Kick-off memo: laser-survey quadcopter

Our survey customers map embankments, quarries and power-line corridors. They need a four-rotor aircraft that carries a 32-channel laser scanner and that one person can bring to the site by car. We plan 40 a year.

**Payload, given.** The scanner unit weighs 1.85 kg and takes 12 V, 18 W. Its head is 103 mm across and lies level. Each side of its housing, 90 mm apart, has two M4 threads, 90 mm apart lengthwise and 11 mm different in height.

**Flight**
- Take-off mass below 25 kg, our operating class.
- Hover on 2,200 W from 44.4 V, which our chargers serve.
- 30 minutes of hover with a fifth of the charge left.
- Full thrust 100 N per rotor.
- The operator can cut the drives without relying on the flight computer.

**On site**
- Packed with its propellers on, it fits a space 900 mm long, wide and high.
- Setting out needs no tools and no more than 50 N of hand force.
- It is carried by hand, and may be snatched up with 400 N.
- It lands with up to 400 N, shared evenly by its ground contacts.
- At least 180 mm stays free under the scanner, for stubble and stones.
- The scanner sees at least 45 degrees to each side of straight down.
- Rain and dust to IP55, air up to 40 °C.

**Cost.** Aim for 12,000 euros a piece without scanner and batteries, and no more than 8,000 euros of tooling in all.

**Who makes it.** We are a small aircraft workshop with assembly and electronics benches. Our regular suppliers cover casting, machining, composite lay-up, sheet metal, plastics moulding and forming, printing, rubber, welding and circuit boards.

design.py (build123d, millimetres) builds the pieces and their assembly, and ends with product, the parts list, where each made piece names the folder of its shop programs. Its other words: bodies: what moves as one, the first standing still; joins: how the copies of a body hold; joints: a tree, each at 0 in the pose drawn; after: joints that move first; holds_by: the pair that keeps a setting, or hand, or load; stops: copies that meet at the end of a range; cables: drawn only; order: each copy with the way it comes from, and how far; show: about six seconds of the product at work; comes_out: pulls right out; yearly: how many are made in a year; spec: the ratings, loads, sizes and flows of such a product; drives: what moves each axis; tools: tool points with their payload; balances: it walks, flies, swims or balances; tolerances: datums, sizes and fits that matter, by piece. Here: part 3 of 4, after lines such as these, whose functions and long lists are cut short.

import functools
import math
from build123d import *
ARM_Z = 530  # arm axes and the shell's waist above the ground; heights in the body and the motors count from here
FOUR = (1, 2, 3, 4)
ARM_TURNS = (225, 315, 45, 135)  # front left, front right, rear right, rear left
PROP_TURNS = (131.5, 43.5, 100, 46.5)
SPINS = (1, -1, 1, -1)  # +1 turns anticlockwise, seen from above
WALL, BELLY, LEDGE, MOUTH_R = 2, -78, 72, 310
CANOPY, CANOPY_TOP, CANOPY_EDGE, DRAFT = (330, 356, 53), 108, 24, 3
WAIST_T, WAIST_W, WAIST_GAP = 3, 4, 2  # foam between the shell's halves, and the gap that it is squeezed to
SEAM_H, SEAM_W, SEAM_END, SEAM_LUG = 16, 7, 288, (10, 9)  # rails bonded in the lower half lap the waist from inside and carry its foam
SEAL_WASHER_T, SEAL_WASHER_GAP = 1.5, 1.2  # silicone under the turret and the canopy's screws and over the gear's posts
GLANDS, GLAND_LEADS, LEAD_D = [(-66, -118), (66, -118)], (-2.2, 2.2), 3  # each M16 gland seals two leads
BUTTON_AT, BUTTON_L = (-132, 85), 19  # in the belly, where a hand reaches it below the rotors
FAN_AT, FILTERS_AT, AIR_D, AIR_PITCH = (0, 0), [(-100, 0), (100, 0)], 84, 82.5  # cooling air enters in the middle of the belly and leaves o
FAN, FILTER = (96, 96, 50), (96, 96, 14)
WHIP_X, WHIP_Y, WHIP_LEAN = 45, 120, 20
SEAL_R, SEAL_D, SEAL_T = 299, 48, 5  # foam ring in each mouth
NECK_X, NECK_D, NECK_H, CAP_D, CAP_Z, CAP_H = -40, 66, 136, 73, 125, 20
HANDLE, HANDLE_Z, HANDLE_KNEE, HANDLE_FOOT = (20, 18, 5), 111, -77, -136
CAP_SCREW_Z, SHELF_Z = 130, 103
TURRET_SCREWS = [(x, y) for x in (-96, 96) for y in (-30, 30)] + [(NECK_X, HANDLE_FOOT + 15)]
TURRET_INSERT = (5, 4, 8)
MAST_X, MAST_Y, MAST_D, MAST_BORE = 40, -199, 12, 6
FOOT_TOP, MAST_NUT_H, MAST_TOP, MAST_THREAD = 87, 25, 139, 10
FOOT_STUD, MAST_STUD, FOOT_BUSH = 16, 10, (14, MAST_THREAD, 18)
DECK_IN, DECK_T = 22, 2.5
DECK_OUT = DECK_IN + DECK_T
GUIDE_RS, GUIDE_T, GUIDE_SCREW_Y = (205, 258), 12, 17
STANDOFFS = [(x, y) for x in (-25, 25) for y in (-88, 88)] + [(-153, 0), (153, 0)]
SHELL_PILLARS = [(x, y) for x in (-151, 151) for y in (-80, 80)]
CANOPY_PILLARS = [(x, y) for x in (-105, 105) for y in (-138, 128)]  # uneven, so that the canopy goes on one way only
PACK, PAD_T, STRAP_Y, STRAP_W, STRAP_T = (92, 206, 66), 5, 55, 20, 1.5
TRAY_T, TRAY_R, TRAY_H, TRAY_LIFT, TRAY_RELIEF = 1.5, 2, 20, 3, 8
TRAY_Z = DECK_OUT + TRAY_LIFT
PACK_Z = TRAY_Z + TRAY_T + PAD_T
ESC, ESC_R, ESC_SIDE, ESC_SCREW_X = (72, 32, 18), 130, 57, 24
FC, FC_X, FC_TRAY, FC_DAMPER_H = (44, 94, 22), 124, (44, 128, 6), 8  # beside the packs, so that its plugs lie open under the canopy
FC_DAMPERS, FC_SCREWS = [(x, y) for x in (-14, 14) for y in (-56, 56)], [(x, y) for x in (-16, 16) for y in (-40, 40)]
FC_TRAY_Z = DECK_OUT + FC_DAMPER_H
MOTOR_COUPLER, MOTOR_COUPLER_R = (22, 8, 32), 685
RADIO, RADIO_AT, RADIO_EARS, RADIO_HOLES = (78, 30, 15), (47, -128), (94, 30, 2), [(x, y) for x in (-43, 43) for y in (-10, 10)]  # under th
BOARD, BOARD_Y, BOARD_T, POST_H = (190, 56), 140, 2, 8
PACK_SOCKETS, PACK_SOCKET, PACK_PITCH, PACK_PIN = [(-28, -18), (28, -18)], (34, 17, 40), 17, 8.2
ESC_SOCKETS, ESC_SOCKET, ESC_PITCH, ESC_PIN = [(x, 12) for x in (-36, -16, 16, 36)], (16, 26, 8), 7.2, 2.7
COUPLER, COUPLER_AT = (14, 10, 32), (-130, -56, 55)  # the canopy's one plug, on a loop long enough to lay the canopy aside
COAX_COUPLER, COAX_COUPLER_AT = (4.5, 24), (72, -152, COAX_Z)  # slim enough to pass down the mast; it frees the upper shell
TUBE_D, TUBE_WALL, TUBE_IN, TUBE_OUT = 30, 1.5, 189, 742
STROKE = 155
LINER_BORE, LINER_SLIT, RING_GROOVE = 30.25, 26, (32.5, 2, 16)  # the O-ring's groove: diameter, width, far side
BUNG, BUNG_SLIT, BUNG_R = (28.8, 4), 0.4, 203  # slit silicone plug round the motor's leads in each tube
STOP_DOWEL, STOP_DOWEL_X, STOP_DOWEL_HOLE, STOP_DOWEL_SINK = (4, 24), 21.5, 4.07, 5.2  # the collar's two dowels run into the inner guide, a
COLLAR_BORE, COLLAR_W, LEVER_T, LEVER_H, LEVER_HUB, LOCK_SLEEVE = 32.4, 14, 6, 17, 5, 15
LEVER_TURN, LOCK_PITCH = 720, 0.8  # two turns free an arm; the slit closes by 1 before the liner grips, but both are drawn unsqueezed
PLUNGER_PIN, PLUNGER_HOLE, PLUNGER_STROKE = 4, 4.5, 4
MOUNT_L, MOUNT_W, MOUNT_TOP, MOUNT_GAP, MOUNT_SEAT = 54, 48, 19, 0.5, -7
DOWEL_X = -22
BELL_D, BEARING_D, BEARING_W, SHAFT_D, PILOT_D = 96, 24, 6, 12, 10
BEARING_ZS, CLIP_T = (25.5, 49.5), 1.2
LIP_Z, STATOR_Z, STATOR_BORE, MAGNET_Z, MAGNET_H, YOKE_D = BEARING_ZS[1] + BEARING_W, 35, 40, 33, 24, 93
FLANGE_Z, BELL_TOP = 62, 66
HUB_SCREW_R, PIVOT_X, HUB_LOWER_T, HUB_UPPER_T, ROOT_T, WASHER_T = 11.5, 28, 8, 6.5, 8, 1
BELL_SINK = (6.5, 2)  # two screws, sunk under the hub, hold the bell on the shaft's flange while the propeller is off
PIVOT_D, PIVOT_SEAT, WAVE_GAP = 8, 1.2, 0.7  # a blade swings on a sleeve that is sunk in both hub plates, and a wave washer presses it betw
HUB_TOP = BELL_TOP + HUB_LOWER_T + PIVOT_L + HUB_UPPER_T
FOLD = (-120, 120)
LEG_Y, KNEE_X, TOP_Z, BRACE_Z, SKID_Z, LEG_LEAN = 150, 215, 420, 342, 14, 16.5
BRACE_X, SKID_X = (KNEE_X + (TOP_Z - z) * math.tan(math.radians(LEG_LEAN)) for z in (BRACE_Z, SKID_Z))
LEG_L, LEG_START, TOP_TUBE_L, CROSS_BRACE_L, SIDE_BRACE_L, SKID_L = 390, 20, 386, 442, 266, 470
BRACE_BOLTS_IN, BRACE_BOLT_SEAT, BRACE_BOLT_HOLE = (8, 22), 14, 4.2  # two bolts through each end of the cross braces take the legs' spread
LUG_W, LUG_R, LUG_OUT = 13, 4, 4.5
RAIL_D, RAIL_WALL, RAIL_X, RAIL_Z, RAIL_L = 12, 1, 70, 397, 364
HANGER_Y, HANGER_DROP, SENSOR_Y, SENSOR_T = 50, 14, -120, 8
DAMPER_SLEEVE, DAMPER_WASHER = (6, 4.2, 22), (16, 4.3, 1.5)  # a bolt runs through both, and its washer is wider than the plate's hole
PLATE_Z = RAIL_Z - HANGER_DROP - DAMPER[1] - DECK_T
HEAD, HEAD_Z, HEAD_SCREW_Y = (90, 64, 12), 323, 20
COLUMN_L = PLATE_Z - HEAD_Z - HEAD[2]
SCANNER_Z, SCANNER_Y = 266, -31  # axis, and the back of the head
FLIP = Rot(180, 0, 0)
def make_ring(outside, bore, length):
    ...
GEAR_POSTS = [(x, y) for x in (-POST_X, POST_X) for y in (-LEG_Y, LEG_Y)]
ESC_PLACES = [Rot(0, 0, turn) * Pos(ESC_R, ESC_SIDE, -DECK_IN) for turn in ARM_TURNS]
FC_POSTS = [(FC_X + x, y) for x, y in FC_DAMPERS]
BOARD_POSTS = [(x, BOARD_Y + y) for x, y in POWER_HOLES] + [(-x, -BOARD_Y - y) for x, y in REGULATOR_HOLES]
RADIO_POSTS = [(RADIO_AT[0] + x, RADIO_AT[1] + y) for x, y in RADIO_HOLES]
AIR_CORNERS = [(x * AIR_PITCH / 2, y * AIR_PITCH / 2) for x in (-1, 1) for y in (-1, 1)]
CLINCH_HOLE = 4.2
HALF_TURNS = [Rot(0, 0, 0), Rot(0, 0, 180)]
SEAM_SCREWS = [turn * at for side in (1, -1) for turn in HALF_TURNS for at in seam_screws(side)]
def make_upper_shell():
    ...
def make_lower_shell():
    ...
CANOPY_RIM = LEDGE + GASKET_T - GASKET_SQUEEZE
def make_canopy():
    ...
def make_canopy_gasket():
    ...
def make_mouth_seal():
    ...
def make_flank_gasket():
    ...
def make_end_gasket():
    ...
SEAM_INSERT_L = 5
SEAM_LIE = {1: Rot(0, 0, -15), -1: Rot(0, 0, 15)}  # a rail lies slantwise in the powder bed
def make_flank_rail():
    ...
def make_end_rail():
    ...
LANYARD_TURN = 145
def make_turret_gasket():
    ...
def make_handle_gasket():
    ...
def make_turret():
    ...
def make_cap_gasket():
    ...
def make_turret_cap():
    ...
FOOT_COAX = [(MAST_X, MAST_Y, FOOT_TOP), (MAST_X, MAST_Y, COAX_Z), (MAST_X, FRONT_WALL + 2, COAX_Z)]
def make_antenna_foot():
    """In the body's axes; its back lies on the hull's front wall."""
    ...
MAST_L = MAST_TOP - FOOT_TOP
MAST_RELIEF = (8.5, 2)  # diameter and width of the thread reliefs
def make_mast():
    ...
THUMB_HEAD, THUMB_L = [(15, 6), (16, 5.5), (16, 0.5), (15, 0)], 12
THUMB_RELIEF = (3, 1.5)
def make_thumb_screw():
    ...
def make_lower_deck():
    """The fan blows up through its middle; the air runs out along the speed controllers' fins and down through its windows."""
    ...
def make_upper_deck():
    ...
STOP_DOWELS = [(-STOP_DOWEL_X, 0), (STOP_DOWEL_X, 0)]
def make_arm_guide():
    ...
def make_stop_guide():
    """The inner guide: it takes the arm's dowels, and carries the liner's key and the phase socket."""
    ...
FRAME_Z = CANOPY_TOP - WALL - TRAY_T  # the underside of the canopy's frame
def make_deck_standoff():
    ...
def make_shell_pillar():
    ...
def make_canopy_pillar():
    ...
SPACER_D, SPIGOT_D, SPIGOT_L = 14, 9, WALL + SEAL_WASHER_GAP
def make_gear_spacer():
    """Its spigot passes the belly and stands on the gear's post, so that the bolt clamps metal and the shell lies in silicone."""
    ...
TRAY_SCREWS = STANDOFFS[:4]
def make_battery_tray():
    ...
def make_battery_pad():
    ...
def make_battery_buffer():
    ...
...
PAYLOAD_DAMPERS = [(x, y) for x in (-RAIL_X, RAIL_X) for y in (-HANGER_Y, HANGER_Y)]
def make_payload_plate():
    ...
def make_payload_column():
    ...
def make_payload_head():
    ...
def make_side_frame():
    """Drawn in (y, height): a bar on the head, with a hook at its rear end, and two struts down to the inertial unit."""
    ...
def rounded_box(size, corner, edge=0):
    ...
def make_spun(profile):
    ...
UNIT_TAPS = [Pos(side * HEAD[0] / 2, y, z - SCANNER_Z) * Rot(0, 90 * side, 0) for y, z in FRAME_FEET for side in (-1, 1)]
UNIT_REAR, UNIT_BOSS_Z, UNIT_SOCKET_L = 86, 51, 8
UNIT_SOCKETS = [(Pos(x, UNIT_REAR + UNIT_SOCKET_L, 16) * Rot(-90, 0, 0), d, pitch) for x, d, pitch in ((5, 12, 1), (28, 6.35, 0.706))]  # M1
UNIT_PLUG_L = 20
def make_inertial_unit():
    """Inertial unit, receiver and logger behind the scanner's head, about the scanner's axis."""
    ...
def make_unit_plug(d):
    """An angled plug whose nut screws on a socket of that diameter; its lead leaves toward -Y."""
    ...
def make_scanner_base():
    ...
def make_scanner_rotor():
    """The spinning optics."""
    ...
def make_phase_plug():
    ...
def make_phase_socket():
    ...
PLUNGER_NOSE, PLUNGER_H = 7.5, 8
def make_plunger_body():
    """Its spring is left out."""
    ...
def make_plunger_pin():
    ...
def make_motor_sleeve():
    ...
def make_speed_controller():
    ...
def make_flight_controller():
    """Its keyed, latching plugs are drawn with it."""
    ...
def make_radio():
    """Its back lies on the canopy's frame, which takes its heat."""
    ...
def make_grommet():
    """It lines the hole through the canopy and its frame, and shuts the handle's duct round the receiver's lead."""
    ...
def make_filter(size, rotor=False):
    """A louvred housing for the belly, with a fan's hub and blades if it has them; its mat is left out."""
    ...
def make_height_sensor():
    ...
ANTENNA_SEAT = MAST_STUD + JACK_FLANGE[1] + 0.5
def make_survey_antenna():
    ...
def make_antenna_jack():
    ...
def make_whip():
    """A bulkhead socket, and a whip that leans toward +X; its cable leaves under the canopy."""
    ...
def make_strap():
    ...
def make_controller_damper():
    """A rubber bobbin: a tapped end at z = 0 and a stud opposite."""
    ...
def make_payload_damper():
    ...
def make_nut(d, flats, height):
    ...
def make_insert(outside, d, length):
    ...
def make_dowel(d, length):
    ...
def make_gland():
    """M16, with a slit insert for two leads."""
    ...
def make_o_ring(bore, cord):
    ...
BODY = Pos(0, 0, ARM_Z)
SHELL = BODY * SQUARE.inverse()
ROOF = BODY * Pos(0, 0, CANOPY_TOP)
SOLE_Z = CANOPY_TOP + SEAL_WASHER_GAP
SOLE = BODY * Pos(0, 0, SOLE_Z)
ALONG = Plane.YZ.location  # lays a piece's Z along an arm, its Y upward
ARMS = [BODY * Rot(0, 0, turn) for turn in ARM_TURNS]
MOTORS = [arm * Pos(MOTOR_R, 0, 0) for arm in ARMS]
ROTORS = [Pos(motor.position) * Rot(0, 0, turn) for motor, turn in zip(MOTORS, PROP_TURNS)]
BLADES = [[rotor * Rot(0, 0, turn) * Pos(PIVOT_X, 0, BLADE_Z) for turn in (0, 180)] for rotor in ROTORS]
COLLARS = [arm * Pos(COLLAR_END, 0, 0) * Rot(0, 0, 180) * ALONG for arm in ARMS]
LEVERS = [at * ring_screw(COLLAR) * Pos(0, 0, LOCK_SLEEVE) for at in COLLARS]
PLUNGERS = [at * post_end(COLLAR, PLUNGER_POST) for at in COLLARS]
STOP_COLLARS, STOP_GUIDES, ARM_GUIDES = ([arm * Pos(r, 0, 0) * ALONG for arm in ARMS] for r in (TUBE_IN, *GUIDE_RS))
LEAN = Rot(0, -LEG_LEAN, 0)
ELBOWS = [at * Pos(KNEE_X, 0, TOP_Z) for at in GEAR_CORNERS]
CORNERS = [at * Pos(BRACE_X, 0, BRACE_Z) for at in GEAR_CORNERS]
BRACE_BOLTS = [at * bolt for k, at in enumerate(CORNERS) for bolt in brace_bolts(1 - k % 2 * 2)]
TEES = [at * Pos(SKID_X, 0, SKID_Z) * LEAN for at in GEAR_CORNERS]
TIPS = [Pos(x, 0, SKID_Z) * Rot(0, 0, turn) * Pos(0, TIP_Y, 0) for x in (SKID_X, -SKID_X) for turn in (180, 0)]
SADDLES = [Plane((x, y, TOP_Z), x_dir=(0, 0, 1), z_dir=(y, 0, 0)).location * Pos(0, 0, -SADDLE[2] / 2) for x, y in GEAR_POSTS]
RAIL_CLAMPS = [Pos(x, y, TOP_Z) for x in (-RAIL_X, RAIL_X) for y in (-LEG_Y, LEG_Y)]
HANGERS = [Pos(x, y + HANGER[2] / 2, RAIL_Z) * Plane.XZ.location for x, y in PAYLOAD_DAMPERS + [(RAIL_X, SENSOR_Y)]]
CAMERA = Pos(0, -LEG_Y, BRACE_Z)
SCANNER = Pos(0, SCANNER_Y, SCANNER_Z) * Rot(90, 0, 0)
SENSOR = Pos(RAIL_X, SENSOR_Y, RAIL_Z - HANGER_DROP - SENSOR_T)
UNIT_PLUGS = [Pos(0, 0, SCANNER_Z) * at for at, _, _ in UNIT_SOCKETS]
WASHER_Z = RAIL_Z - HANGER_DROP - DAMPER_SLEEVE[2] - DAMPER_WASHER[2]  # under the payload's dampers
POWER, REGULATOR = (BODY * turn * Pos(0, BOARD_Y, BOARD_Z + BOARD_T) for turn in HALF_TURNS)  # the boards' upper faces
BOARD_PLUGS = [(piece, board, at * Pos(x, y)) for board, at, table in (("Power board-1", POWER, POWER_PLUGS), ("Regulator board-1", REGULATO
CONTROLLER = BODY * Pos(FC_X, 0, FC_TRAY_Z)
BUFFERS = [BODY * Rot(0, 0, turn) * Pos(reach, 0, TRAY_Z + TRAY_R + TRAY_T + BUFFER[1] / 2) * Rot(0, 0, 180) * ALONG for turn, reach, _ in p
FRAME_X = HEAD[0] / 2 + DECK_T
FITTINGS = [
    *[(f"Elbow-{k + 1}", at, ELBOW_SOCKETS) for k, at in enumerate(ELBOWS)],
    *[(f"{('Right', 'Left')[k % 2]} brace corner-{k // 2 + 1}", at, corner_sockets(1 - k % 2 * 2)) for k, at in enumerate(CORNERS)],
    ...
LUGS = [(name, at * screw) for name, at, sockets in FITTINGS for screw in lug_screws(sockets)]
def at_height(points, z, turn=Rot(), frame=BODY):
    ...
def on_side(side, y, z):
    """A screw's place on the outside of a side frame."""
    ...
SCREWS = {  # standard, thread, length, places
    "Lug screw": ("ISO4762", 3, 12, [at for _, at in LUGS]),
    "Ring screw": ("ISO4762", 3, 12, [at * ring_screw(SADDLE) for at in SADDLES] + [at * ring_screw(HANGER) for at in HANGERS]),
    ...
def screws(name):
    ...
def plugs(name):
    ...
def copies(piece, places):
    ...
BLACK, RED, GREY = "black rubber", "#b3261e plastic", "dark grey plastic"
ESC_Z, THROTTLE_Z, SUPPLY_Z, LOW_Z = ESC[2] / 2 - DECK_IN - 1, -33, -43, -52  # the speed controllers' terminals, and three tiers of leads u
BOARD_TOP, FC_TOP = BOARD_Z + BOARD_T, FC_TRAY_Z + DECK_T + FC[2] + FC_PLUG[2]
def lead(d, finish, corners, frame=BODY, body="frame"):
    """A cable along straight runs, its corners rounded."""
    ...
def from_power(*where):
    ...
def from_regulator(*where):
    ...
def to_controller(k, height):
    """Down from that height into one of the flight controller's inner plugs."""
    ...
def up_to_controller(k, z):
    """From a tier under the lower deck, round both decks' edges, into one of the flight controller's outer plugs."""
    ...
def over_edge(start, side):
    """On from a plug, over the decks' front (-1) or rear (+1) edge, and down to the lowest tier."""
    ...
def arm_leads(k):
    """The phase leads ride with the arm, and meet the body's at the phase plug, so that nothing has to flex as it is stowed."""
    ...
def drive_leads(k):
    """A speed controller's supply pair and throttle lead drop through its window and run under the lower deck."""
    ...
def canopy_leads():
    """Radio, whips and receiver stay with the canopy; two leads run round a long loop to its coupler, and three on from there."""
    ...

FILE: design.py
def outside_leads():
    """Through the glands to the scanner, with a loop that lets it down off its hooks, and to the camera and the height sensor."""
    supply, camera, coax, sensor = [(x + hole, y) for x, y in GLANDS for hole in GLAND_LEADS]
    below, (x, y, z), half = TOP_Z - ARM_Z - 4, COAX_COUPLER_AT, COAX_COUPLER[1] / 2

    def to_scanner(gland, plug):
        u, v, w = (BODY.inverse() * plug * Pos(0, -UNIT_PLUG_L, UNIT_PLUG_L - 7)).position
        return [(*gland, LOW_Z), (*gland, below - 2), (u, -60, below - 2), (u, 70, below - 2), (u, v + 26, below - 36), (u, v, w + 22), (u, v, w)]

    return [
        lead(LEAD_D, BLACK, [*over_edge(from_regulator("scanner", 62), -1), *to_scanner(supply, UNIT_PLUGS[0])]),
        lead(LEAD_D, BLACK, [(MAST_X, MAST_Y, MAST_TOP + MAST_STUD - 10), FOOT_COAX[1], (MAST_X, y, z), (x - half, y, z)]),
        lead(LEAD_D, BLACK, [*over_edge([(x + half, y, z), (x + half + 12, y, z)], -1), *to_scanner(coax, UNIT_PLUGS[1])]),
        lead(LEAD_D, BLACK, [(RAIL_X + 16, SENSOR_Y + 15, below - 37), (RAIL_X + 16, -84, below - 37), (RAIL_X + 16, -84, below), (*sensor, below), (*sensor, LOW_Z), *up_to_controller(5, LOW_Z)]),
        lead(LEAD_D, BLACK, [(0, CAMERA_Y - 6 - LEG_Y, BRACE_Z - CAMERA_DROP + CAMERA_D / 2 - ARM_Z), (0, CAMERA_Y - 6 - LEG_Y, below - 40), (0, camera[1], below - 12), (*camera, below), (*camera, LOW_Z - 4), (40, -80, LOW_Z - 4), *up_to_controller(0, LOW_Z - 4)]),
    ]


def harness():
    cables = [cable for k in FOUR for cable in arm_leads(k) + drive_leads(k)]
    for x, y in PACK_SOCKETS:
        for finish, way in ((RED, 1), (BLACK, -1)):
            lane, z = x + way * PACK_PITCH / 2, BOARD_TOP + PACK_SOCKET[2]
            cables.append(lead(6.5, finish, [(lane, PACK[1] / 2, z + 22.5), (lane, BOARD_Y + y + 3.5, z + 22.5), (lane, BOARD_Y + y + 3.5, z)]))
    cables += [
        lead(3.5, RED, [*from_power("feed b", 60), (125, 104, 60), (158, 100, 30), (158, -100, 30), (125, -104, 60), *from_regulator("feed b", 60)[::-1]]),
        lead(3.5, RED, [*from_power("feed a", 60), (125, 144, 60), (163, 104, 30), (163, -104, 30), (125, -152, 66), *from_regulator("feed a", 66)[::-1]]),
        lead(2.8, GREY, [*from_power("sense", 64), (-60, 142, 64), (70, 136, 70), (FC_X - 10, 100, FC_TOP + 10), *to_controller(3, FC_TOP + 10)]),
        lead(2.8, RED, [*from_regulator("5 V a", 54), (FC_X - 10, -116, 54), (FC_X - 10, -70, FC_TOP + 10), *to_controller(0, FC_TOP + 10)]),
        lead(2.8, RED, [*from_regulator("5 V b", 68), (0, -116, 68), (FC_X - 10, -116, 68), (FC_X - 10, -75, FC_TOP + 15), *to_controller(1, FC_TOP + 15)]),
        lead(2.8, RED, [*over_edge(from_regulator("fan", 59), -1), (-84, -90, LOW_Z), (-30, -66, LOW_Z), (-30, -FAN[1] / 2, LOW_Z)]),
        lead(2, GREY, [*over_edge(from_power("stop", 50, 2), 1), (*BUTTON_AT, LOW_Z), (*BUTTON_AT, BELLY + BUTTON_L)]),
    ]
    lanyard = SOLE * Pos(NECK_X, 0, 0) * Rot(0, 0, LANYARD_TURN)
    return cables + canopy_leads() + outside_leads() + [lead(2, BLACK, [(CAP_D / 2 - 1, 0, CAP_Z), (46, 0, CAP_Z - 14), (44, 0, CAP_Z - 32), (NECK_D / 2, 0, CAP_Z - 42)], lanyard)]


# ---------------------------------------------------------------- Assembly

if __name__ == "__main__":
    ACROSS, FORE = Rot(0, 90, 0), Rot(-90, 0, 0)
    assembly = Compound(children=[
        SHELL * make_lower_shell(),  # Lower shell-1
        SHELL * make_upper_shell(),  # Upper shell-1
        *copies(make_flank_gasket(), [SHELL * Pos(0, 0, -WAIST_GAP / 2) * turn for turn in HALF_TURNS]),  # Flank gasket
        *copies(make_end_gasket(), [SHELL * Pos(0, 0, -WAIST_GAP / 2) * turn for turn in HALF_TURNS]),  # End gasket
        *copies(make_flank_rail(), [SHELL * turn * SEAM_LIE[1].inverse() for turn in HALF_TURNS]),  # Flank rail
        *copies(make_end_rail(), [SHELL * turn * SEAM_LIE[-1].inverse() for turn in HALF_TURNS]),  # End rail
        *copies(make_insert(4, 3, SEAM_INSERT_L), [SHELL * at * Pos(0, 0, -SEAM_LUG[1]) * FLIP for at in SEAM_SCREWS]),  # Seam insert
        BODY * Pos(0, 0, LEDGE) * make_canopy_gasket(),  # Canopy gasket-1
        BODY * Pos(0, 0, CANOPY_RIM) * make_canopy(),  # Canopy-1
        ROOF * Pos(0, 0, -WALL) * FLIP * make_canopy_frame(),  # Canopy frame-1
        BODY * Pos(NECK_X, HANDLE_FOOT, FRAME_Z) * make_grommet(),  # Grommet-1
        BODY * Pos(*RADIO_AT, FRAME_Z) * FLIP * make_radio(),  # Radio-1
        *copies(make_ring(12, 4, SEAL_WASHER_T), at_height(CANOPY_PILLARS, CANOPY_TOP)),  # Canopy seal
        *copies(make_thumb_screw(), at_height(CANOPY_PILLARS, SOLE_Z)),  # Canopy screw
        ROOF * make_turret_gasket(),  # Turret gasket-1
        ROOF * make_handle_gasket(),  # Handle gasket-1
        SOLE * make_turret(),  # Turret-1
        *copies(make_insert(*TURRET_INSERT), at_height(TURRET_SCREWS, 0, FLIP, SOLE)),  # Turret insert
        SOLE * Pos(NECK_X, 0, NECK_H) * make_cap_gasket(),  # Cap gasket-1
        SOLE * Pos(NECK_X, 0, CAP_Z) * make_turret_cap(),  # Turret cap-1
        SOLE * Pos(NECK_X, 0, SHELF_Z) * make_spun([(0, 0), (50, 0), (50, 11), (42, 16), (0, 16)]),  # Navigation receiver-1
        *copies(make_whip(), [ROOF * Pos(-WHIP_X, WHIP_Y) * Rot(0, 0, 180), ROOF * Pos(WHIP_X, WHIP_Y)]),  # Whip
        *copies(make_nut(6, 10, 3), at_height([(-WHIP_X, WHIP_Y), (WHIP_X, WHIP_Y)], FRAME_Z, FLIP)),  # Whip nut
        BODY * Pos(*BUTTON_AT, BELLY) * FLIP * make_spun([(0, -BUTTON_L), (10, -BUTTON_L), (10, -12), (12, -12), (12, 0), (16, 0), (14, 2), (9, 2), (9, 3.5), (0, 3.5)]),  # Arming button-1
        BODY * Pos(*BUTTON_AT, BELLY + WALL) * make_nut(12, 18, 6),  # Button nut-1
        BODY * make_antenna_foot(),  # Antenna foot-1
        BODY * Pos(MAST_X, MAST_Y, FOOT_TOP) * FLIP * make_ring(*FOOT_BUSH),  # Mast bush-1
        BODY * Pos(MAST_X, MAST_Y, FOOT_TOP) * make_mast(),  # Mast-1
        BODY * Pos(MAST_X, MAST_Y, MAST_TOP + MAST_STUD) * make_antenna_jack(),  # Antenna jack-1
        BODY * Pos(MAST_X, MAST_Y, MAST_TOP) * make_survey_antenna(),  # Survey antenna-1
        *copies(make_gland(), at_height(GLANDS, BELLY, FLIP)),  # Gland
        BODY * Pos(*FAN_AT, BELLY + WALL) * make_filter(FAN, rotor=True),  # Filter fan-1
        *copies(make_filter(FILTER), at_height(FILTERS_AT, BELLY + WALL)),  # Exit filter
        *copies(make_nut(16, 22, 5), at_height(GLANDS, BELLY + WALL)),  # Gland nut
        *copies(make_ring(SPACER_D, SPIGOT_D, SEAL_WASHER_T), at_height(GEAR_POSTS, BELLY - SEAL_WASHER_GAP)),  # Post seal

        BODY * Pos(0, 0, -DECK_OUT) * make_lower_deck(),  # Lower deck-1
        BODY * Pos(0, 0, DECK_IN) * make_upper_deck(),  # Upper deck-1
        *copies(make_deck_standoff(), at_height(STANDOFFS, -DECK_IN)),  # Deck standoff
        *copies(make_shell_pillar(), at_height(SHELL_PILLARS, DECK_OUT)),  # Shell pillar
        *copies(make_canopy_pillar(), at_height(CANOPY_PILLARS, DECK_OUT)),  # Canopy pillar
        *copies(make_gear_spacer(), at_height(GEAR_POSTS, BELLY - SEAL_WASHER_GAP)),  # Gear spacer
        *copies(make_ring(8, 4.3, TRAY_LIFT), at_height(TRAY_SCREWS, DECK_OUT)),  # Tray spacer
        BODY * Pos(0, 0, TRAY_Z) * make_battery_tray(),  # Battery tray-1
        BODY * Pos(0, 0, TRAY_Z + TRAY_T) * make_battery_pad(),  # Battery pad-1
        *copies(make_battery_buffer(), BUFFERS),  # Battery buffer
        *copies(rounded_box(PACK, 5, 3), at_height([(-PACK[0] / 2 - 0.2, 0), (PACK[0] / 2 + 0.2, 0)], PACK_Z)),  # Battery
        *copies(make_strap(), at_height([(0, -STRAP_Y), (0, STRAP_Y)], TRAY_Z - STRAP_T)),  # Battery strap
        *copies(make_speed_controller(), [BODY * at for at in ESC_PLACES]),  # Speed controller
        *copies(make_controller_damper(), at_height(FC_POSTS, DECK_OUT)),  # Controller damper
        *copies(make_nut(3, 5.5, 2.4), at_height(FC_POSTS, FC_TRAY_Z + DECK_T)),  # Damper nut

        CONTROLLER * make_controller_tray(),  # Controller tray-1
        CONTROLLER * Pos(0, 0, DECK_T) * make_flight_controller(),  # Flight controller-1
        *copies(make_ring(CLINCH_HOLE, 3, POST_H), at_height(BOARD_POSTS, DECK_IN) + at_height(RADIO_POSTS, -WALL, FLIP, ROOF)),  # Board standoff
        POWER * Pos(0, 0, -BOARD_T) * make_power_board(),  # Power board-1
        REGULATOR * Pos(0, 0, -BOARD_T) * make_regulator_board(),  # Regulator board-1
        *copies(rounded_box(PACK_SOCKET, 4), at_height(PACK_SOCKETS, 0, frame=POWER)),  # Pack connector
        *copies(rounded_box(ESC_SOCKET, 1), [POWER * Pos(x, y + ESC_SOCKET[1] / 2) for x, y in ESC_SOCKETS]),  # Drive connector
        *plugs("Feed connector"),  # Feed connector
        *plugs("Load connector"),  # Load connector
        *plugs("Board connector"),  # Board connector
        *plugs("Sense connector"),  # Sense connector
        *plugs("Stop connector"),  # Stop connector
        BODY * Pos(*COUPLER_AT) * FORE * Pos(0, 0, -COUPLER[2] / 2) * rounded_box(COUPLER, 2),  # Lead coupler-1
        BODY * Pos(*COAX_COUPLER_AT) * ACROSS * Cylinder(COAX_COUPLER[0] / 2, COAX_COUPLER[1]),  # Coax coupler-1

        *copies(make_stop_guide(), STOP_GUIDES),  # Stop guide
        *copies(make_arm_guide(), ARM_GUIDES),  # Arm guide
        *copies(make_dowel(*STOP_DOWEL), [at * Pos(*p, GUIDE_T - STOP_DOWEL[1]) for at in STOP_GUIDES for p in STOP_DOWELS]),  # Stop dowel
        *copies(make_phase_socket(), STOP_GUIDES),  # Phase socket
        *copies(make_guide_liner(), STOP_GUIDES),  # Guide liner
        *copies(make_o_ring(TUBE_D, 1.5), [arm * Pos(GUIDE_RS[0] + RING_GROOVE[2] - RING_GROOVE[1] / 2, 0, 0) * ALONG for arm in ARMS]),  # Liner seal
        *copies(make_mouth_seal(), [arm * Pos(SEAL_R, 0, 0) * ALONG for arm in ARMS]),  # Mouth seal
        *copies(make_arm_collar(), COLLARS),  # Arm collar
        *copies(make_ring(10, 5.3, LOCK_SLEEVE), [at * Pos(0, 0, -LOCK_SLEEVE) for at in LEVERS]),  # Lock sleeve
        *copies(make_lock_lever(), LEVERS),  # Lock lever
        *copies(make_plunger_body(), PLUNGERS),  # Plunger body
        *copies(make_plunger_pin(), PLUNGERS),  # Plunger pin
        *copies(make_arm_tube(), ARMS),  # Arm tube
        *copies(make_tube_bung(), [arm * Pos(BUNG_R, 0, 0) * ALONG for arm in ARMS]),  # Tube bung
        *copies(make_stop_collar(), STOP_COLLARS),  # Stop collar
        *copies(make_phase_plug(), STOP_COLLARS),  # Phase plug
        *copies(rounded_box(MOTOR_COUPLER, 2), [arm * Pos(MOTOR_COUPLER_R, 0, 0) * ALONG for arm in ARMS]),  # Motor coupler
        *copies(make_motor_sleeve(), MOTORS),  # Motor sleeve
        *copies(make_tube_bush(), [arm * Pos(r, 0, 0) * Rot(0, 0, turn) * ALONG for arm in ARMS for r, turn in ((TUBE_IN, 180), (TUBE_OUT, 0))]),  # Tube bush
        *copies(make_motor_saddle(), [at * Pos(-MOUNT_L / 2, 0, 0) * ALONG for at in MOTORS]),  # Motor saddle
        *copies(make_motor_cap(), [at * Pos(-MOUNT_L / 2, 0, 0) * ALONG for at in MOTORS]),  # Motor cap
        *copies(make_dowel(3, 6), [at * Pos(DOWEL_X, 0, MOUNT_TOP - 6) for at in MOTORS]),  # Mount dowel
        *copies(make_motor_base(), MOTORS),  # Motor base
        *copies(make_stator(), [at * Pos(0, 0, STATOR_Z) for at in MOTORS]),  # Stator
        *copies(make_ring(BEARING_D, 16.2, BEARING_W), [at * Pos(0, 0, z) for at in MOTORS for z in BEARING_ZS]),  # Outer ring
        *copies(make_ring(15.8, SHAFT_D, BEARING_W), [at * Pos(0, 0, z) for at in ROTORS for z in BEARING_ZS]),  # Inner ring
        *copies(make_bearing_spacer(), [at * Pos(0, 0, BEARING_ZS[0] + BEARING_W) for at in MOTORS]),  # Bearing spacer
        *copies(make_shaft_spacer(), [at * Pos(0, 0, BEARING_ZS[0] + BEARING_W) for at in ROTORS]),  # Shaft spacer
        *copies(make_circlip(), [at * Pos(0, 0, BEARING_ZS[0] - CLIP_T) for at in MOTORS]),  # Circlip
        *copies(make_motor_shaft(), ROTORS),  # Motor shaft
        *copies(make_ring(15, 5.3, 1.2), [at * Pos(0, 0, BEARING_ZS[0] - 1.2) for at in ROTORS]),  # Shaft washer
        *copies(make_motor_bell(), ROTORS),  # Motor bell
        *copies(make_magnet_ring(), [at * Pos(0, 0, MAGNET_Z) for at in ROTORS]),  # Magnet ring
        *copies(make_hub_plate(), [at * Pos(0, 0, BELL_TOP) for at in ROTORS]),  # Hub plate
        *copies(make_hub_cover(), [at * Pos(0, 0, HUB_TOP - HUB_UPPER_T) for at in ROTORS]),  # Hub cover
        *copies(make_pivot_sleeve(), [at * Pos(0, 0, -ROOT_T / 2 - WASHER_T - PIVOT_SEAT) for pair in BLADES for at in pair]),  # Pivot sleeve
        *copies(make_ring(16, 8.4, 0.5), [at * Pos(0, 0, ROOT_T / 2 + WASHER_T) for pair in BLADES for at in pair]),  # Wave washer
        *copies(make_ring(20, PIVOT_D + 0.2, WASHER_T), [at * Pos(0, 0, z) for pair in BLADES for at in pair for z in (-ROOT_T / 2 - WASHER_T, ROOT_T / 2)]),  # Friction washer
        *copies(make_blade(1), BLADES[0] + BLADES[2]),  # Anticlockwise blade
        *copies(make_blade(-1), BLADES[1] + BLADES[3]),  # Clockwise blade

        *copies(make_skid(), [Pos(x, -SKID_L / 2, SKID_Z) * FORE for x in (SKID_X, -SKID_X)]),  # Skid
        *copies(make_skid_tee(), TEES),  # Skid tee
        *copies(make_skid_tip(), TIPS),  # Skid tip
        *copies(make_leg(), [at * LEAN * Pos(0, 0, -LEG_START - LEG_L) for at in ELBOWS]),  # Leg
        *copies(make_elbow(), ELBOWS),  # Elbow
        *copies(make_right_brace_corner(), CORNERS[::2]),  # Right brace corner
        *copies(make_left_brace_corner(), CORNERS[1::2]),  # Left brace corner
        *copies(make_side_brace(), [Pos(x, -SIDE_BRACE_L / 2, BRACE_Z) * FORE for x in (BRACE_X, -BRACE_X)]),  # Side brace
        *copies(make_cross_brace(), [Pos(-CROSS_BRACE_L / 2, y, BRACE_Z) * ACROSS for y in (-LEG_Y, LEG_Y)]),  # Cross brace
        *copies(make_nut(4, 7, 5), [at * Pos(0, 0, -2 * BRACE_BOLT_SEAT) * FLIP for at in BRACE_BOLTS]),  # Brace nut
        *copies(make_top_tube(), [Pos(-TOP_TUBE_L / 2, y, TOP_Z) * ACROSS for y in (-LEG_Y, LEG_Y)]),  # Top tube
        *copies(make_gear_saddle(), SADDLES),  # Gear saddle
        *copies(make_insert(4, 3, 5), [at * Pos(0, 0, -LUG_W) * FLIP for _, at in LUGS]),  # Lug insert

        *copies(make_rail(), [Pos(x, -RAIL_L / 2, RAIL_Z) * FORE for x in (-RAIL_X, RAIL_X)]),  # Rail
        *copies(make_rail_clamp(), RAIL_CLAMPS),  # Rail clamp
        *copies(make_rail_hanger(), HANGERS),  # Rail hanger
        *copies(make_payload_damper(), at_height(PAYLOAD_DAMPERS, PLATE_Z + DECK_T, frame=Pos()) + at_height(PAYLOAD_DAMPERS, PLATE_Z, FLIP, Pos())),  # Payload damper
        *copies(make_ring(*DAMPER_SLEEVE), at_height(PAYLOAD_DAMPERS, WASHER_Z + DAMPER_WASHER[2], frame=Pos())),  # Damper sleeve
        *copies(make_ring(*DAMPER_WASHER), at_height(PAYLOAD_DAMPERS, WASHER_Z, frame=Pos())),  # Damper washer
        Pos(0, 0, PLATE_Z) * make_payload_plate(),  # Payload plate-1
        Pos(0, 0, PLATE_Z - COLUMN_L) * make_payload_column(),  # Payload column-1
        Pos(0, 0, HEAD_Z) * make_payload_head(),  # Payload head-1
        *copies(make_side_frame(), [Pos(x, 0, 0) * ALONG for x in (-FRAME_X, FRAME_X - DECK_T)]),  # Side frame
        *copies(make_thumb_screw(), [on_side(side, -HEAD_SCREW_Y, HEAD_Z + HEAD[2] / 2) for side in (-1, 1)]),  # Payload knob
        *copies(make_thumb_screw(), [on_side(side, HEAD_SCREW_Y, HEAD_Z + HEAD[2] / 2) for side in (-1, 1)]),  # Hook knob
        Pos(0, 0, SCANNER_Z) * make_inertial_unit(),  # Inertial unit-1
        UNIT_PLUGS[0] * make_unit_plug(UNIT_SOCKETS[0][1]),  # Scanner plug-1
        UNIT_PLUGS[1] * make_unit_plug(UNIT_SOCKETS[1][1]),  # Coax plug-1
        SCANNER * make_scanner_base(),  # Scanner base-1
        SCANNER * Pos(0, 0, 24) * make_ring(100, 95, 47),  # Scanner window-1
        SCANNER * make_spun([(0, 71), (101, 71), (101, 75), (99, 76), (0, 76)]),  # Scanner cap-1
        SCANNER * make_scanner_rotor(),  # Scanner rotor-1
        CAMERA * make_camera_holder(),  # Camera holder-1
        CAMERA * Pos(0, CAMERA_Y, -CAMERA_DROP) * Rot(90, 0, 0) * make_spun([(0, 0), (CAMERA_D, 0), (CAMERA_D, 24), (23, 24), (23, CAMERA_L), (17, CAMERA_L), (13, CAMERA_L - 3), (0, CAMERA_L - 1)]),  # Camera-1
        SENSOR * make_height_sensor(),  # Height sensor-1

        *screws("Lug screw"),  # Lug screw
        *screws("Ring screw"),  # Ring screw
        *screws("Brace bolt"),  # Brace bolt
        *screws("Gear bolt"),  # Gear bolt
        *screws("Lower deck screw"),  # Lower deck screw
        *screws("Upper deck screw"),  # Upper deck screw
        *screws("Pillar screw"),  # Pillar screw
        *screws("Shell screw"),  # Shell screw
        *screws("Seam screw"),  # Seam screw
        *screws("Filter screw"),  # Filter screw
        *screws("Tray screw"),  # Tray screw
        *screws("Speed controller screw"),  # Speed controller screw
        *screws("Flight controller screw"),  # Flight controller screw
        *screws("Damper screw"),  # Damper screw
        *screws("Radio screw"),  # Radio screw
        *screws("Board screw"),  # Board screw
        *screws("Lock stud"),  # Lock stud
        *screws("Key screw"),  # Key screw
        *screws("Liner key"),  # Liner key
        *screws("Phase screw"),  # Phase screw
        *screws("Mount screw"),  # Mount screw
        *screws("Shaft screw"),  # Shaft screw
        *screws("Bell screw"),  # Bell screw
        *screws("Hub screw"),  # Hub screw
        *screws("Blade bolt"),  # Blade bolt
        *screws("Turret screw"),  # Turret screw
        *screws("Cap screw"),  # Cap screw
        *screws("Foot screw"),  # Foot screw
        *screws("Plate screw"),  # Plate screw
        *screws("Column screw"),  # Column screw
        *screws("Head screw"),  # Head screw
        *screws("Frame screw"),  # Frame screw
        *screws("Sensor screw"),  # Sensor screw
    ])


# ---------------------------------------------------------------- Product

ALUMINIUM, STRONG, STAINLESS, NYLON = "aluminium 6061-T6", "aluminium 7075-T6", "stainless steel 303", "PA12"
GLOSS, ANODISED, CARBON, MATT = "#0c0c0e paint", "#1c1d20 anodised", "#2e2e30 anodised", "#1f2022 plastic"
UP, DOWN = [0, 0, 1], [0, 0, -1]
SCANNER_UNIT = "32-channel laser scanner with its spindle motor, inertial unit and logger 12 V 18 W"
MOTOR_KIT = "frameless brushless outrunner motor 83 x 20, 36 slots 42 poles, 100 rpm/V, 44 V 2100 W"
PLUNGER = "sprung index plunger M6, pin 4, stroke 4, without a rest position"  # it rides on the sliding tube, and so keys the open collar to the liner
AIR_THREADS = [Pos(*p) * FLIP for p in AIR_CORNERS]


def made(material, finish, *names, **more):
    return {name: {"folder": name.lower().replace(" ", "_"), "material": material, "finish": finish, **more} for name in names}


def bought(what, finish, material, grams, **more):
    return {"bought": what, "finish": finish, "material": material, "grams": grams, **more}


def thread(d, at, length, male=False, pitch=None):
    """A thread that runs from a location along its -Z."""
    return {"male": male, "d": d, "pitch": pitch or {3: 0.5, 4: 0.7, 5: 0.8, 6: 1}[d], "from": list(at.position), "to": list((at * Pos(0, 0, -length)).position)}


def named(piece, *numbers):
    return [f"{piece}-{n}" for n in numbers]


def share(piece, k, each=1):
    """The k-th lot (from 1) of a piece's copies, with each in a lot."""
    return named(piece, *lot(k, each))


def axis_of(at, way=(0, 0, 1)):
    return list((at * Pos(*way)).position - at.position)


def put(names, way=None, travel=40, **more):
    return {"put": [names] if isinstance(names, str) else names, **({"from": list(way), "travel": travel} if way else {}), **more}


def drive_in(piece, *numbers, sunk=0):
    """Steps that drive these screws (or all of that name), those of one direction together; sunk is the depth of their heads."""
    _, _, length, places = SCREWS[piece]
    lots = {}
    for n in numbers or range(1, len(places) + 1):
        lots.setdefault(tuple(round(v, 6) + 0 for v in axis_of(places[n - 1])), []).append(f"{piece}-{n}")
    return [put(names, way, length + sunk + 2) for way, names in lots.items()]


def group(name, *steps):
    return {"group": name, "steps": list(steps)}


def dress(fitting):
    """Sets a fitting's inserts and starts its screws; they are drawn tight once the tubes are in."""
    steps = drive_in("Lug screw", *[n for n, (name, _) in enumerate(LUGS, 1) if name == fitting])
    inserts = [put([name.replace("screw", "insert") for name in step["put"]], [-v for v in step["from"]], 20) for step in steps]
    return group(fitting.lower(), put(fitting), *inserts, *steps)


def dressed(*fittings):
    return [f"@{name.lower()}" for name in fittings]


def plugs_on(board):
    """The copies of the small connectors that are soldered to a board."""
    names = [piece for piece, _, _ in BOARD_PLUGS]
    return [f"{piece}-{names[:n].count(piece) + 1}" for n, (piece, host, _) in enumerate(BOARD_PLUGS) if host == board]


def lot(k, each):
    return range(each * (k - 1) + 1, each * k + 1)


def seam_rail(k):
    """The k-th rail with its inserts."""
    inserts = [put(f"Seam insert-{n}", axis_of(SHELL * SEAM_SCREWS[n - 1], DOWN), 8) for n in lot(k, len(SEAM_SCREWS) // 4)]
    return group(f"seam rail {k}", put(SEAM_RAILS[k - 1]), *inserts)


def blades_of(k):
    return share("Anticlockwise blade" if SPINS[k - 1] > 0 else "Clockwise blade", (k + 1) // 2, 2)


def gear_side(k):
    """Skid, legs, side brace and elbows of the right (1) or left (2) side."""
    ahead = [0, 2 * k - 3, 0]
    behind, up_leg = [-v for v in ahead], axis_of(TEES[2 * k - 2])
    tees, tips, elbows = (dressed(*share(piece, k, 2)) for piece in ("Skid tee", "Skid tip", "Elbow"))
    corners = dressed(f"Right brace corner-{k}", f"Left brace corner-{k}")
    return [
        group(f"side brace {k}", put(f"Side brace-{k}"), put(corners[0], ahead, 90), put(corners[1], behind, 90)),
        group(f"gear side {k}", put(f"Skid-{k}"), put(tees[0], ahead, 130), put(tees[1], behind, 130), put(tips[0], [0, -1, 0]), put(tips[1], [0, 1, 0]),
              put(share("Leg", k, 2), up_leg, 50), put(f"@side brace {k}", up_leg, 100), *[put(elbow, up_leg, 50) for elbow in elbows]),
    ]


def rail_set(k):
    hangers, clamps = share("Rail hanger", k, 2), dressed(*share("Rail clamp", k, 2))
    return group(f"rail {k}", put(f"Rail-{k}"), put(hangers[0], [0, -1, 0], 150), put(hangers[1], [0, 1, 0], 150), *[put("Rail hanger-5", [0, -1, 0], 80)] * (k - 1), put(clamps[0], [0, -1, 0], 50), put(clamps[1], [0, 1, 0], 50))


def arm_groups(k):
    out, inward, side = (axis_of(ARMS[k - 1], way) for way in ((1, 0, 0), (-1, 0, 0), (0, 1, 0)))
    lower, upper = zip(share("Outer ring", k, 2), share("Inner ring", k, 2))
    washers = share("Friction washer", k, 4)
    return [
        group(f"stop guide {k}", put(f"Stop guide-{k}"), put(f"Phase socket-{k}", side), *drive_in("Phase screw", *lot(k + 4, 2))),
        group(f"guide {k}", put(f"Guide liner-{k}"), put(f"Liner seal-{k}", inward, 20), put(f"@stop guide {k}", inward, 20), *drive_in("Liner key", k), put(f"Arm guide-{k}", out, 90), put(f"Mouth seal-{k}", out, 45)),
        group(f"stop collar {k}", put(f"Stop collar-{k}"), put(share("Stop dowel", k, 2), out, 15), put(f"Phase plug-{k}", side), *drive_in("Phase screw", *lot(k, 2))),
        group(f"bell {k}", put(f"Motor bell-{k}"), put(f"Magnet ring-{k}", DOWN)),
        group(f"motor {k}", put(f"Motor base-{k}"), put(f"Stator-{k}", UP), put(list(upper), DOWN), put([f"Bearing spacer-{k}", f"Shaft spacer-{k}"], DOWN), put(list(lower), DOWN), put(f"Circlip-{k}", DOWN),
              put(f"Motor shaft-{k}", UP), put(f"Shaft washer-{k}", DOWN), *drive_in("Shaft screw", k), put(f"@bell {k}", UP, 50), *drive_in("Bell screw", *lot(k, 2), sunk=BELL_SINK[1])),
        group(f"arm {k}", put(f"Arm tube-{k}"), put(f"Tube bush-{2 * k}", out), put(f"Motor saddle-{k}", UP), put(f"Mount dowel-{k}", UP), put(f"@motor {k}", UP), put(f"Motor cap-{k}", DOWN), *drive_in("Mount screw", *lot(k, 4)),
              put(f"Motor coupler-{k}", out, 65), put(f"Motor sleeve-{k}", in_place="threaded")),
        group(f"propeller {k}", put(f"Hub plate-{k}"), put(share("Pivot sleeve", k, 2), UP), put(washers[::2], UP), put(blades_of(k), UP), put(washers[1::2], UP), put(share("Wave washer", k, 2), UP),
              put(f"Hub cover-{k}", UP), *drive_in("Blade bolt", *lot(k, 2))),
    ]


def fit_arm(k):
    out, inward = (axis_of(ARMS[k - 1], way) for way in ((1, 0, 0), (-1, 0, 0)))
    return [put(f"Arm collar-{k}", out), put(f"@arm {k}", out, 160), put(f"@stop collar {k}", inward, 28), put(f"Tube bung-{k}", inward, 22), put(f"Tube bush-{2 * k - 1}", inward, 10),
            *drive_in("Lock stud", k), put(f"Lock sleeve-{k}", axis_of(LEVERS[k - 1]), 25), put(f"Lock lever-{k}", axis_of(LEVERS[k - 1]), 15), put([f"Plunger body-{k}", f"Plunger pin-{k}"], axis_of(PLUNGERS[k - 1]), 15)]


def all_four(joint, value):
    return {f"{joint} {k}": value for k in FOUR}


def folded(angle):
    """Both blades of each rotor swung to the same side."""
    return {f"fold {k}{letter}": side * angle * SPINS[k - 1] for k in FOUR for letter, side in (("a", 1), ("b", -1))}


RIGHT = [1, 0, 0]
SEAM_RAILS, SEAM_GASKETS = (share(f"Flank {piece}", 1, 2) + share(f"End {piece}", 1, 2) for piece in ("rail", "gasket"))
POWER_CONNECTORS = share("Pack connector", 1, 2) + share("Drive connector", 1, 4) + plugs_on("Power board-1")
DECK_STANDOFFS, RADIO_STANDOFFS = share("Board standoff", 1, len(BOARD_POSTS)), named("Board standoff", *[len(BOARD_POSTS) + k for k in FOUR])
PARKED = [((arm + 57 - prop + 180) % 360 - 180) * way for arm, prop, way in zip(ARM_TURNS, PROP_TURNS, SPINS)]  # the folded blades point just inside the next motor

product = {
    "name": "Laser-survey quadcopter",
    "yearly": 40,
    "balances": True,
    "pieces": {
        **made("ASA", GLOSS, "Lower shell", "Upper shell", "Canopy"),
        **made("foam", "black rubber", "Canopy gasket", "Flank gasket", "End gasket", "Mouth seal", "Battery pad", "Battery buffer"),
        **made("silicone", "black rubber", "Tube bung", "Turret gasket", "Handle gasket", "Cap gasket"),
        **made(NYLON, MATT, "Turret", "Turret cap", "Elbow", "Right brace corner", "Left brace corner", "Skid tee", "Skid tip", "Rail clamp", "Camera holder", "Antenna foot", "Flank rail", "End rail"),
        **made(STRONG, CARBON, "Arm tube", "Skid", "Leg", "Side brace", "Cross brace", "Top tube", "Rail", "Lower deck", "Upper deck", "Controller tray", "Payload plate", "Side frame"),
        **made(ALUMINIUM, ANODISED, "Arm guide", "Stop guide", "Arm collar", "Lock lever", "Stop collar", "Motor saddle", "Motor cap", "Motor base", "Motor bell", "Gear saddle", "Rail hanger", "Payload column", "Payload head"),
        **made(STRONG, ANODISED, "Hub plate", "Hub cover"),
        **made(ALUMINIUM, ANODISED, "Mast", threads=[thread(MAST_THREAD, Pos(0, 0, z), stud - MAST_RELIEF[1], True, 1) for z, stud in ((-MAST_RELIEF[1], FOOT_STUD), (MAST_L + MAST_STUD, MAST_STUD))]),
        **made(ALUMINIUM, "aluminium", "Tube bush", "Bearing spacer", "Shaft spacer", "Gear spacer", "Deck standoff", "Shell pillar", "Canopy pillar"),
        **made("aluminium 5052-H32", "aluminium", "Battery tray", "Canopy frame"),
        **made("acetal (POM)", MATT, "Guide liner"),
        **made(STAINLESS, "stainless steel", "Motor shaft", "Pivot sleeve"),
        **made("FR4", "green", "Power board", "Regulator board"),
        **{name: {"folder": "thumb_screw", "material": STRONG, "finish": finish, "threads": [thread(4, Pos(0, 0, -THUMB_RELIEF[1]), THUMB_L - THUMB_RELIEF[1], True)]} for name, finish in (("Canopy screw", ANODISED), ("Hook knob", ANODISED), ("Payload knob", "#b4671f anodised"))},

        "Stator": bought(MOTOR_KIT, "copper", "copper", 400),
        "Magnet ring": bought(MOTOR_KIT, "steel", "steel", 200),
        "Outer ring": {"bought": "BEARING 6901"},  # sealed on both sides
        "Inner ring": {"bought": "BEARING 6901"},
        "Circlip": bought("circlip DIN 472 24 x 1.2", "stainless steel", "stainless spring steel 301", 1.6, flexible=True),
        "Shaft washer": bought("washer DIN 9021 M5", "stainless steel", "stainless steel 304", 1.5),
        "Mount dowel": {"bought": "ISO2338 3x6"},
        "Stop dowel": {"bought": "ISO2338 4x24"},
        "Plunger body": bought(PLUNGER, "blackened steel", "steel", 5, threads=[thread(6, Pos(), PLUNGER_NOSE, True)]),
        "Plunger pin": bought(PLUNGER, MATT, "steel", 4),
        "Friction washer": bought("acetal thrust washer 8.2 x 20 x 1", "dark grey plastic", "acetal (POM)", 0.4),
        "Wave washer": {"bought": "DIN137 M8"},
        "Lock sleeve": bought("aluminium spacer 5.3 x 10 x 15", ANODISED, "aluminium", 2.3),
        "Liner seal": {"bought": "ORING 30x1.5"},
        "Canopy seal": bought("silicone sealing washer 4 x 12 x 1.5", "black rubber", "silicone", 0.2),
        "Post seal": bought("silicone sealing washer 9 x 14 x 1.5", "black rubber", "silicone", 0.2),
        "Grommet": bought("silicone push-in grommet for a lead of 3", "black rubber", "silicone", 0.3),
        "Brace nut": {"bought": "ISO10511 M4", "finish": "stainless steel"},
        "Anticlockwise blade": bought("folding propeller blade 36 x 12 inch, anticlockwise", "#26221e paint", "carbon fibre", 90),
        "Clockwise blade": bought("folding propeller blade 36 x 12 inch, clockwise", "#26221e paint", "carbon fibre", 90),
        "Battery": bought("lithium-polymer pack 6S 22.2 V 22000 mAh 25C with protection and thermistor", "#2d5c8f plastic", "plastic", 2600),
        "Battery strap": bought("hook-and-loop battery strap 20 x 700", "black fabric", "fabric", 14, flexible=True),
        "Tray spacer": bought("aluminium spacer 4.3 x 8 x 3", "aluminium", "aluminium", 0.3),
        "Speed controller": bought("sensorless speed controller 12S 80 A, potted, with an opto-isolated throttle input", ANODISED, "aluminium", 105, threads=[thread(3, Pos(x, 0) * FLIP, 7) for x in (-ESC_SCREW_X, ESC_SCREW_X)]),
        "Phase plug": bought("blind-mate plug, three 4 mm pins, 60 A", MATT, "PA6", 9),
        "Phase socket": bought("blind-mate socket, three floating 4 mm contacts, 60 A", MATT, "PA6", 9),
        "Motor coupler": bought("keyed connector pair MR60, three poles 60 A", MATT, "PA6", 10),
        "Motor sleeve": bought("silicone glass sleeving, 9 bore", "#2b2622 rubber", "silicone", 2),
        "Lead coupler": bought("keyed, latching in-line connector pair, 12 ways 3 A", MATT, "PA6", 6),
        "Coax coupler": bought("coaxial connector pair MMCX 50 ohm", "brass", "brass", 2),
        "Antenna jack": bought("push-on coaxial plug MCX 50 ohm, flanged", "brass", "brass", 2),
        **{name: bought(what, "steel", "brass", grams, threads=[thread(d, Pos(), UNIT_SOCKET_L - 2, pitch=pitch)])
           for (name, what, grams), (_, d, pitch) in zip((("Scanner plug", "angled plug M12, A-coded, IP67, 4 A", 14), ("Coax plug", "angled coaxial plug SMA 50 ohm, IP67", 6)), UNIT_SOCKETS)},
        "Filter fan": bought("filter fan 92 mm IP55, 12 V 6 W, 40 m3/h", MATT, "plastic", 190, threads=[thread(4, at, 10) for at in AIR_THREADS]),
        "Exit filter": bought("exit filter 92 mm IP55", MATT, "plastic", 35, threads=[thread(4, at, 10) for at in AIR_THREADS]),
        "Flight controller": bought("flight controller with triple gyros and barometer 5 V 3 W", "#d9731a plastic", "aluminium", 95, threads=[thread(3, Pos(*p) * FLIP, 7) for p in FC_SCREWS]),
        "Radio": bought("control and video radio 2.4 GHz 12 V 4 W, with a switched output", ANODISED, "aluminium", 70),
        "Navigation receiver": bought("satellite receiver with compass 5 V 0.5 W", MATT, "plastic", 45),
        "Survey antenna": bought("helical survey antenna L1 L2 with an MCX socket in its stud hole", "#74767a plastic", "plastic", 55, threads=[thread(MAST_THREAD, FLIP, ANTENNA_SEAT, pitch=1)]),
        "Whip": bought("whip antenna 2.4 GHz on a sealed bulkhead socket", MATT, "plastic", 15, threads=[thread(6, Pos(), 12, True, 0.75)]),
        "Whip nut": {"bought": "ISO4035 M6x0.75"},
        "Arming button": bought("latching changeover push button M12, IP67, 24 V 1 A", "#b3261e plastic", "plastic", 6, threads=[thread(12, Pos(), 12, True, 0.75)]),
        "Button nut": {"bought": "ISO4035 M12x0.75"},
        "Gland": bought("cable gland M16 IP68 with its gasket and a slit insert for two leads of 3", MATT, "PA6", 8, threads=[thread(16, Pos(), 8, True, 1.5)]),
        "Gland nut": bought("gland lock nut M16 x 1.5", MATT, "PA6", 1.5, threads=[thread(16, FLIP, 5, pitch=1.5)]),
        "Controller damper": bought("silicone bobbin mount 10 x 8 M3", "black rubber", "silicone", 2, threads=[thread(3, FLIP, 4.5), thread(3, Pos(0, 0, FC_DAMPER_H) * FLIP, 6, True)]),
        "Payload damper": bought("silicone bush mount 16 x 10", "black rubber", "silicone", 2),
        "Damper sleeve": bought("aluminium spacer 4.2 x 6 x 22", "aluminium", "aluminium", 0.9),
        "Damper washer": bought("wide washer 4.3 x 16 x 1.5", "stainless steel", "stainless steel 304", 2.2),
        "Damper nut": {"bought": "ISO4032 M3"},
        "Board standoff": {"bought": "STANDOFF M3x8"},  # the hardened stainless kind, which clinches in 7075
        "Pack connector": bought("anti-spark connector pair QS8-S, 8 mm pins, 150 A, 300 A peak", MATT, "PA6", 42),
        "Drive connector": bought("connector pair XT60PW 60 A", "#e0b81c plastic", "PA6", 8),
        "Feed connector": bought("latching connector pair JST VH 2-way 10 A", "white plastic", "PA6", 1.5),
        "Load connector": bought("latching connector pair Micro-Fit 2-way 5 A", MATT, "PA6", 1.2),
        "Board connector": bought("latching connector pair JST XA 4-way 3 A", "white plastic", "PA6", 1),
        "Sense connector": bought("latching connector pair JST GH 4-way 1 A", "white plastic", "PA6", 0.4),
        "Stop connector": bought("latching connector pair JST GH 5-way 1 A", "white plastic", "PA6", 0.4),
        "Mast bush": bought("knurled brass insert M10 x 1, 14 x 18", "brass", "brass", 11, threads=[thread(MAST_THREAD, FLIP, FOOT_BUSH[2], pitch=1)]),
        "Lug insert": {"bought": "INSERT M3x5"},
        "Seam insert": {"bought": "INSERT M3x5"},
        "Turret insert": {"bought": "INSERT M4x8"},
        "Inertial unit": bought(SCANNER_UNIT, "#1b1c1e paint", "aluminium", 1050, threads=[thread(4, at, 10) for at in UNIT_TAPS] + [thread(d, at, UNIT_SOCKET_L, True, pitch) for at, d, pitch in UNIT_SOCKETS]),
        "Scanner base": bought(SCANNER_UNIT, "aluminium", "aluminium", 340),
        "Scanner window": bought(SCANNER_UNIT, "#07090f plastic", "PC", 45),
        "Scanner cap": bought(SCANNER_UNIT, "#d6d2c8 paint", "aluminium", 85),
        "Scanner rotor": bought(SCANNER_UNIT, "dark grey plastic", "aluminium", 330),
        "Camera": bought("bullet camera 5 V 1 W", ANODISED, "aluminium", 22),
        "Height sensor": bought("laser height sensor 5 V 0.7 W", "#2a2b2d plastic", "plastic", 28),
        **{name: {"bought": f"{kind} {'' if kind == 'TAPPING' else 'M'}{d}x{length}", "finish": "blackened steel" if name in ("Seam screw", "Filter screw") else "stainless steel"} for name, (kind, d, length, _) in SCREWS.items()},
    },
    "bodies": {
        "frame": ["Lower deck-1"],
        **{f"lock {k}": [f"Lock lever-{k}"] for k in FOUR},
        **{f"pin {k}": [f"Plunger pin-{k}"] for k in FOUR},
        **{f"arm {k}": [f"{piece}-{k}" for piece in ("Arm tube", "Tube bung", "Stop collar", "Key screw", "Phase plug", "Motor coupler", "Motor sleeve", "Motor saddle", "Motor cap", "Mount dowel", "Motor base", "Stator", "Bearing spacer", "Circlip")]
           + share("Stop dowel", k, 2) + share("Phase screw", k, 2) + share("Tube bush", k, 2) + share("Outer ring", k, 2) + share("Mount screw", k, 4) for k in FOUR},
        **{f"rotor {k}": [f"{piece}-{k}" for piece in ("Motor bell", "Motor shaft", "Shaft spacer", "Shaft washer", "Shaft screw", "Magnet ring", "Hub plate", "Hub cover")] + share("Inner ring", k, 2) + share("Hub screw", k, 4) + share("Blade bolt", k, 2)
           + share("Bell screw", k, 2) + share("Pivot sleeve", k, 2) + share("Wave washer", k, 2) + share("Friction washer", k, 4) for k in FOUR},
        **{f"blade {k}{letter}": [blade] for k in FOUR for letter, blade in zip("ab", blades_of(k))},
        "scanner": ["Scanner rotor-1"],
    },
    "joins": [
        *[[piece, "Lower shell-1", "glue"] for piece in SEAM_RAILS + SEAM_GASKETS],
        *[[f"Seam insert-{n}", rail, "press"] for k, rail in zip(FOUR, SEAM_RAILS) for n in lot(k, len(SEAM_SCREWS) // 4)],  # knurled and melted in
        *[[insert, "Turret-1", "press"] for insert in share("Turret insert", 1, len(TURRET_SCREWS))],  # knurled and melted in
        ["Grommet-1", "Canopy frame-1", "press"],
        ["Antenna jack-1", "Mast-1", "glue"],
        ["Antenna foot-1", "Upper shell-1", "glue"],  # screwed, and bedded in sealant
        ["Canopy gasket-1", "Upper shell-1", "glue"],
        *[[foam, "Battery tray-1", "glue"] for foam in ["Battery pad-1", *share("Battery buffer", 1, 4)]],
        ["Navigation receiver-1", "Turret-1", "glue"],  # on foam tape, which peels off
        ["Camera-1", "Camera holder-1", "glue"],
        ["Camera holder-1", "Cross brace-1", "clamp"],
        *[[strap, "Battery tray-1", "tie"] for strap in share("Battery strap", 1, 2)],  # round tray and packs, closed by buckle and hook-and-loop
        *[[standoff, "Upper deck-1", "press"] for standoff in DECK_STANDOFFS],
        *[[standoff, "Canopy frame-1", "press"] for standoff in RADIO_STANDOFFS],
        # Each connector is drawn mated, as one piece: its socket is soldered, and its plug pulls off with the lead
        *[[connector, "Power board-1", "solder"] for connector in POWER_CONNECTORS],
        *[[connector, "Regulator board-1", "solder"] for connector in plugs_on("Regulator board-1")],
        *[[f"Lug insert-{n}", fitting, "press"] for n, (fitting, _) in enumerate(LUGS, 1)],  # knurled and melted in
        ["Mast bush-1", "Antenna foot-1", "press"],  # knurled and melted in
        *[join for k in FOUR for join in (
            *[[f"Guide liner-{k}", f"{guide}-{k}", "press"] for guide in ("Stop guide", "Arm guide")],
            *[[dowel, f"Stop collar-{k}", "press"] for dowel in share("Stop dowel", k, 2)],
            [f"Stop collar-{k}", f"Arm tube-{k}", "glue"],  # retaining compound, which sets with the dowels home and the motor levelled
            *[[ring, f"Motor base-{k}", "press"] for ring in share("Outer ring", k, 2)],
            [f"Mouth seal-{k}", f"Guide liner-{k}", "press"],
            [f"Arm collar-{k}", f"Guide liner-{k}", "snap"],
            [f"Tube bung-{k}", f"Arm tube-{k}", "press"],
            *[[bush, f"Arm tube-{k}", "glue"] for bush in share("Tube bush", k, 2)],
            [f"Mount dowel-{k}", f"Motor saddle-{k}", "press"],
            [f"Stator-{k}", f"Motor base-{k}", "glue"],
            [f"Circlip-{k}", f"Motor base-{k}", "snap"],
            [f"Magnet ring-{k}", f"Motor bell-{k}", "glue"],
            *[[fitting, f"Leg-{k}", "clamp"] for fitting in (f"Elbow-{k}", f"Skid tee-{k}", FITTINGS[3 + k][0])],
            *[[f"{fitting}-{k}", f"Skid-{(k + 1) // 2}", "clamp"] for fitting in ("Skid tee", "Skid tip")],
            [f"Elbow-{k}", f"Top tube-{1 + k // 2 % 2}", "clamp"],
            [FITTINGS[3 + k][0], f"Cross brace-{1 + k // 2 % 2}", "clamp"],
            [FITTINGS[3 + k][0], f"Side brace-{(k + 1) // 2}", "clamp"],
            *[[f"{fitting}-{k}", f"Top tube-{2 - k % 2}", "clamp"] for fitting in ("Gear saddle", "Rail clamp")],
            *[[f"{fitting}-{k}", f"Rail-{(k + 1) // 2}", "clamp"] for fitting in ("Rail clamp", "Rail hanger")],
        )],
        ["Rail hanger-5", "Rail-2", "clamp"],
    ],

    "joints": [
        *[joint for k in FOUR for joint in (
            {"name": f"lock {k}", "type": "screw", "pitch": LOCK_PITCH, "on": "frame", "moves": f"lock {k}", "at": list(LEVERS[k - 1].position), "axis": axis_of(LEVERS[k - 1]), "range": [0, 360 * LEVER_T / LOCK_PITCH], "comes_out": True, "holds_by": [f"Lock lever-{k}", f"Lock sleeve-{k}"]},
            {"name": f"pin {k}", "type": "slide", "on": "frame", "moves": f"pin {k}", "at": list(PLUNGERS[k - 1].position), "axis": axis_of(PLUNGERS[k - 1]), "range": [0, PLUNGER_STROKE], "holds_by": [f"Plunger body-{k}", f"Plunger pin-{k}"]},
            {"name": f"stow {k}", "type": "slide", "on": "frame", "moves": f"arm {k}", "at": list((ARMS[k - 1] * Pos(GUIDE_RS[1], 0, 0)).position), "axis": axis_of(ARMS[k - 1], (-1, 0, 0)), "range": [0, STROKE], "after": {f"lock {k}": LEVER_TURN, f"pin {k}": PLUNGER_STROKE}, "holds_by": [f"Guide liner-{k}", f"Arm tube-{k}"]},
            {"name": f"rotor {k}", "type": "hinge", "on": f"arm {k}", "moves": f"rotor {k}", "at": list((MOTORS[k - 1] * Pos(0, 0, STATOR_Z)).position), "axis": [0, 0, SPINS[k - 1]]},
            *[{"name": f"fold {k}{letter}", "type": "hinge", "on": f"rotor {k}", "moves": f"blade {k}{letter}", "at": list(at.position), "axis": [0, 0, SPINS[k - 1]], "range": list(FOLD), "holds_by": [washer, blade]}
              for letter, at, blade, washer in zip("ab", BLADES[k - 1], blades_of(k), share("Friction washer", k, 4)[1::2])],
        )],
        {"name": "scan", "type": "hinge", "on": "frame", "moves": "scanner", "at": list((SCANNER * Pos(0, 0, 17)).position), "axis": axis_of(SCANNER)},
    ],
    "stops": [stop for k in FOUR for stop in (
        {"joint": f"stow {k}", "at": 0, "between": [f"Stop collar-{k}", f"Stop guide-{k}"]},
        {"joint": f"stow {k}", "at": STROKE, "between": [f"Key screw-{k}", "Upper deck-1"]},
        *[{"joint": f"pin {k}", "at": end, "between": [f"Plunger pin-{k}", f"Plunger body-{k}"]} for end in (0, PLUNGER_STROKE)],
        *[{"joint": f"fold {k}{letter}", "at": end, "between": [blade, f"Hub plate-{k}"]} for letter, blade in zip("ab", blades_of(k)) for end in FOLD],
    )],
    "drives": [
        *[{"joint": f"rotor {k}", "by": [f"Stator-{k}", f"Magnet ring-{k}"], "rated": 3, "peak": 4.4, "speed": 24000} for k in FOUR],  # 0.095 N m an ampere, 46 A at most
        {"joint": "scan", "by": ["Scanner base-1", "Scanner rotor-1"], "rated": 0.02, "peak": 0.05, "speed": 7200},
    ],
    "tolerances": {name: {"datums": [[(outside + bore) / 4, 0, 0]], "features": [{"at": [(outside + bore) / 4, 0, length], "place": SPACER_LIMIT}]}
                   for name, (outside, bore, length) in (("Bearing spacer", BEARING_SPACER), ("Shaft spacer", SHAFT_SPACER))},
    "tools": [{"on": "Payload head-1", "at": [0, SCANNER_Y, SCANNER_Z], "payload_kg": 1.85}],
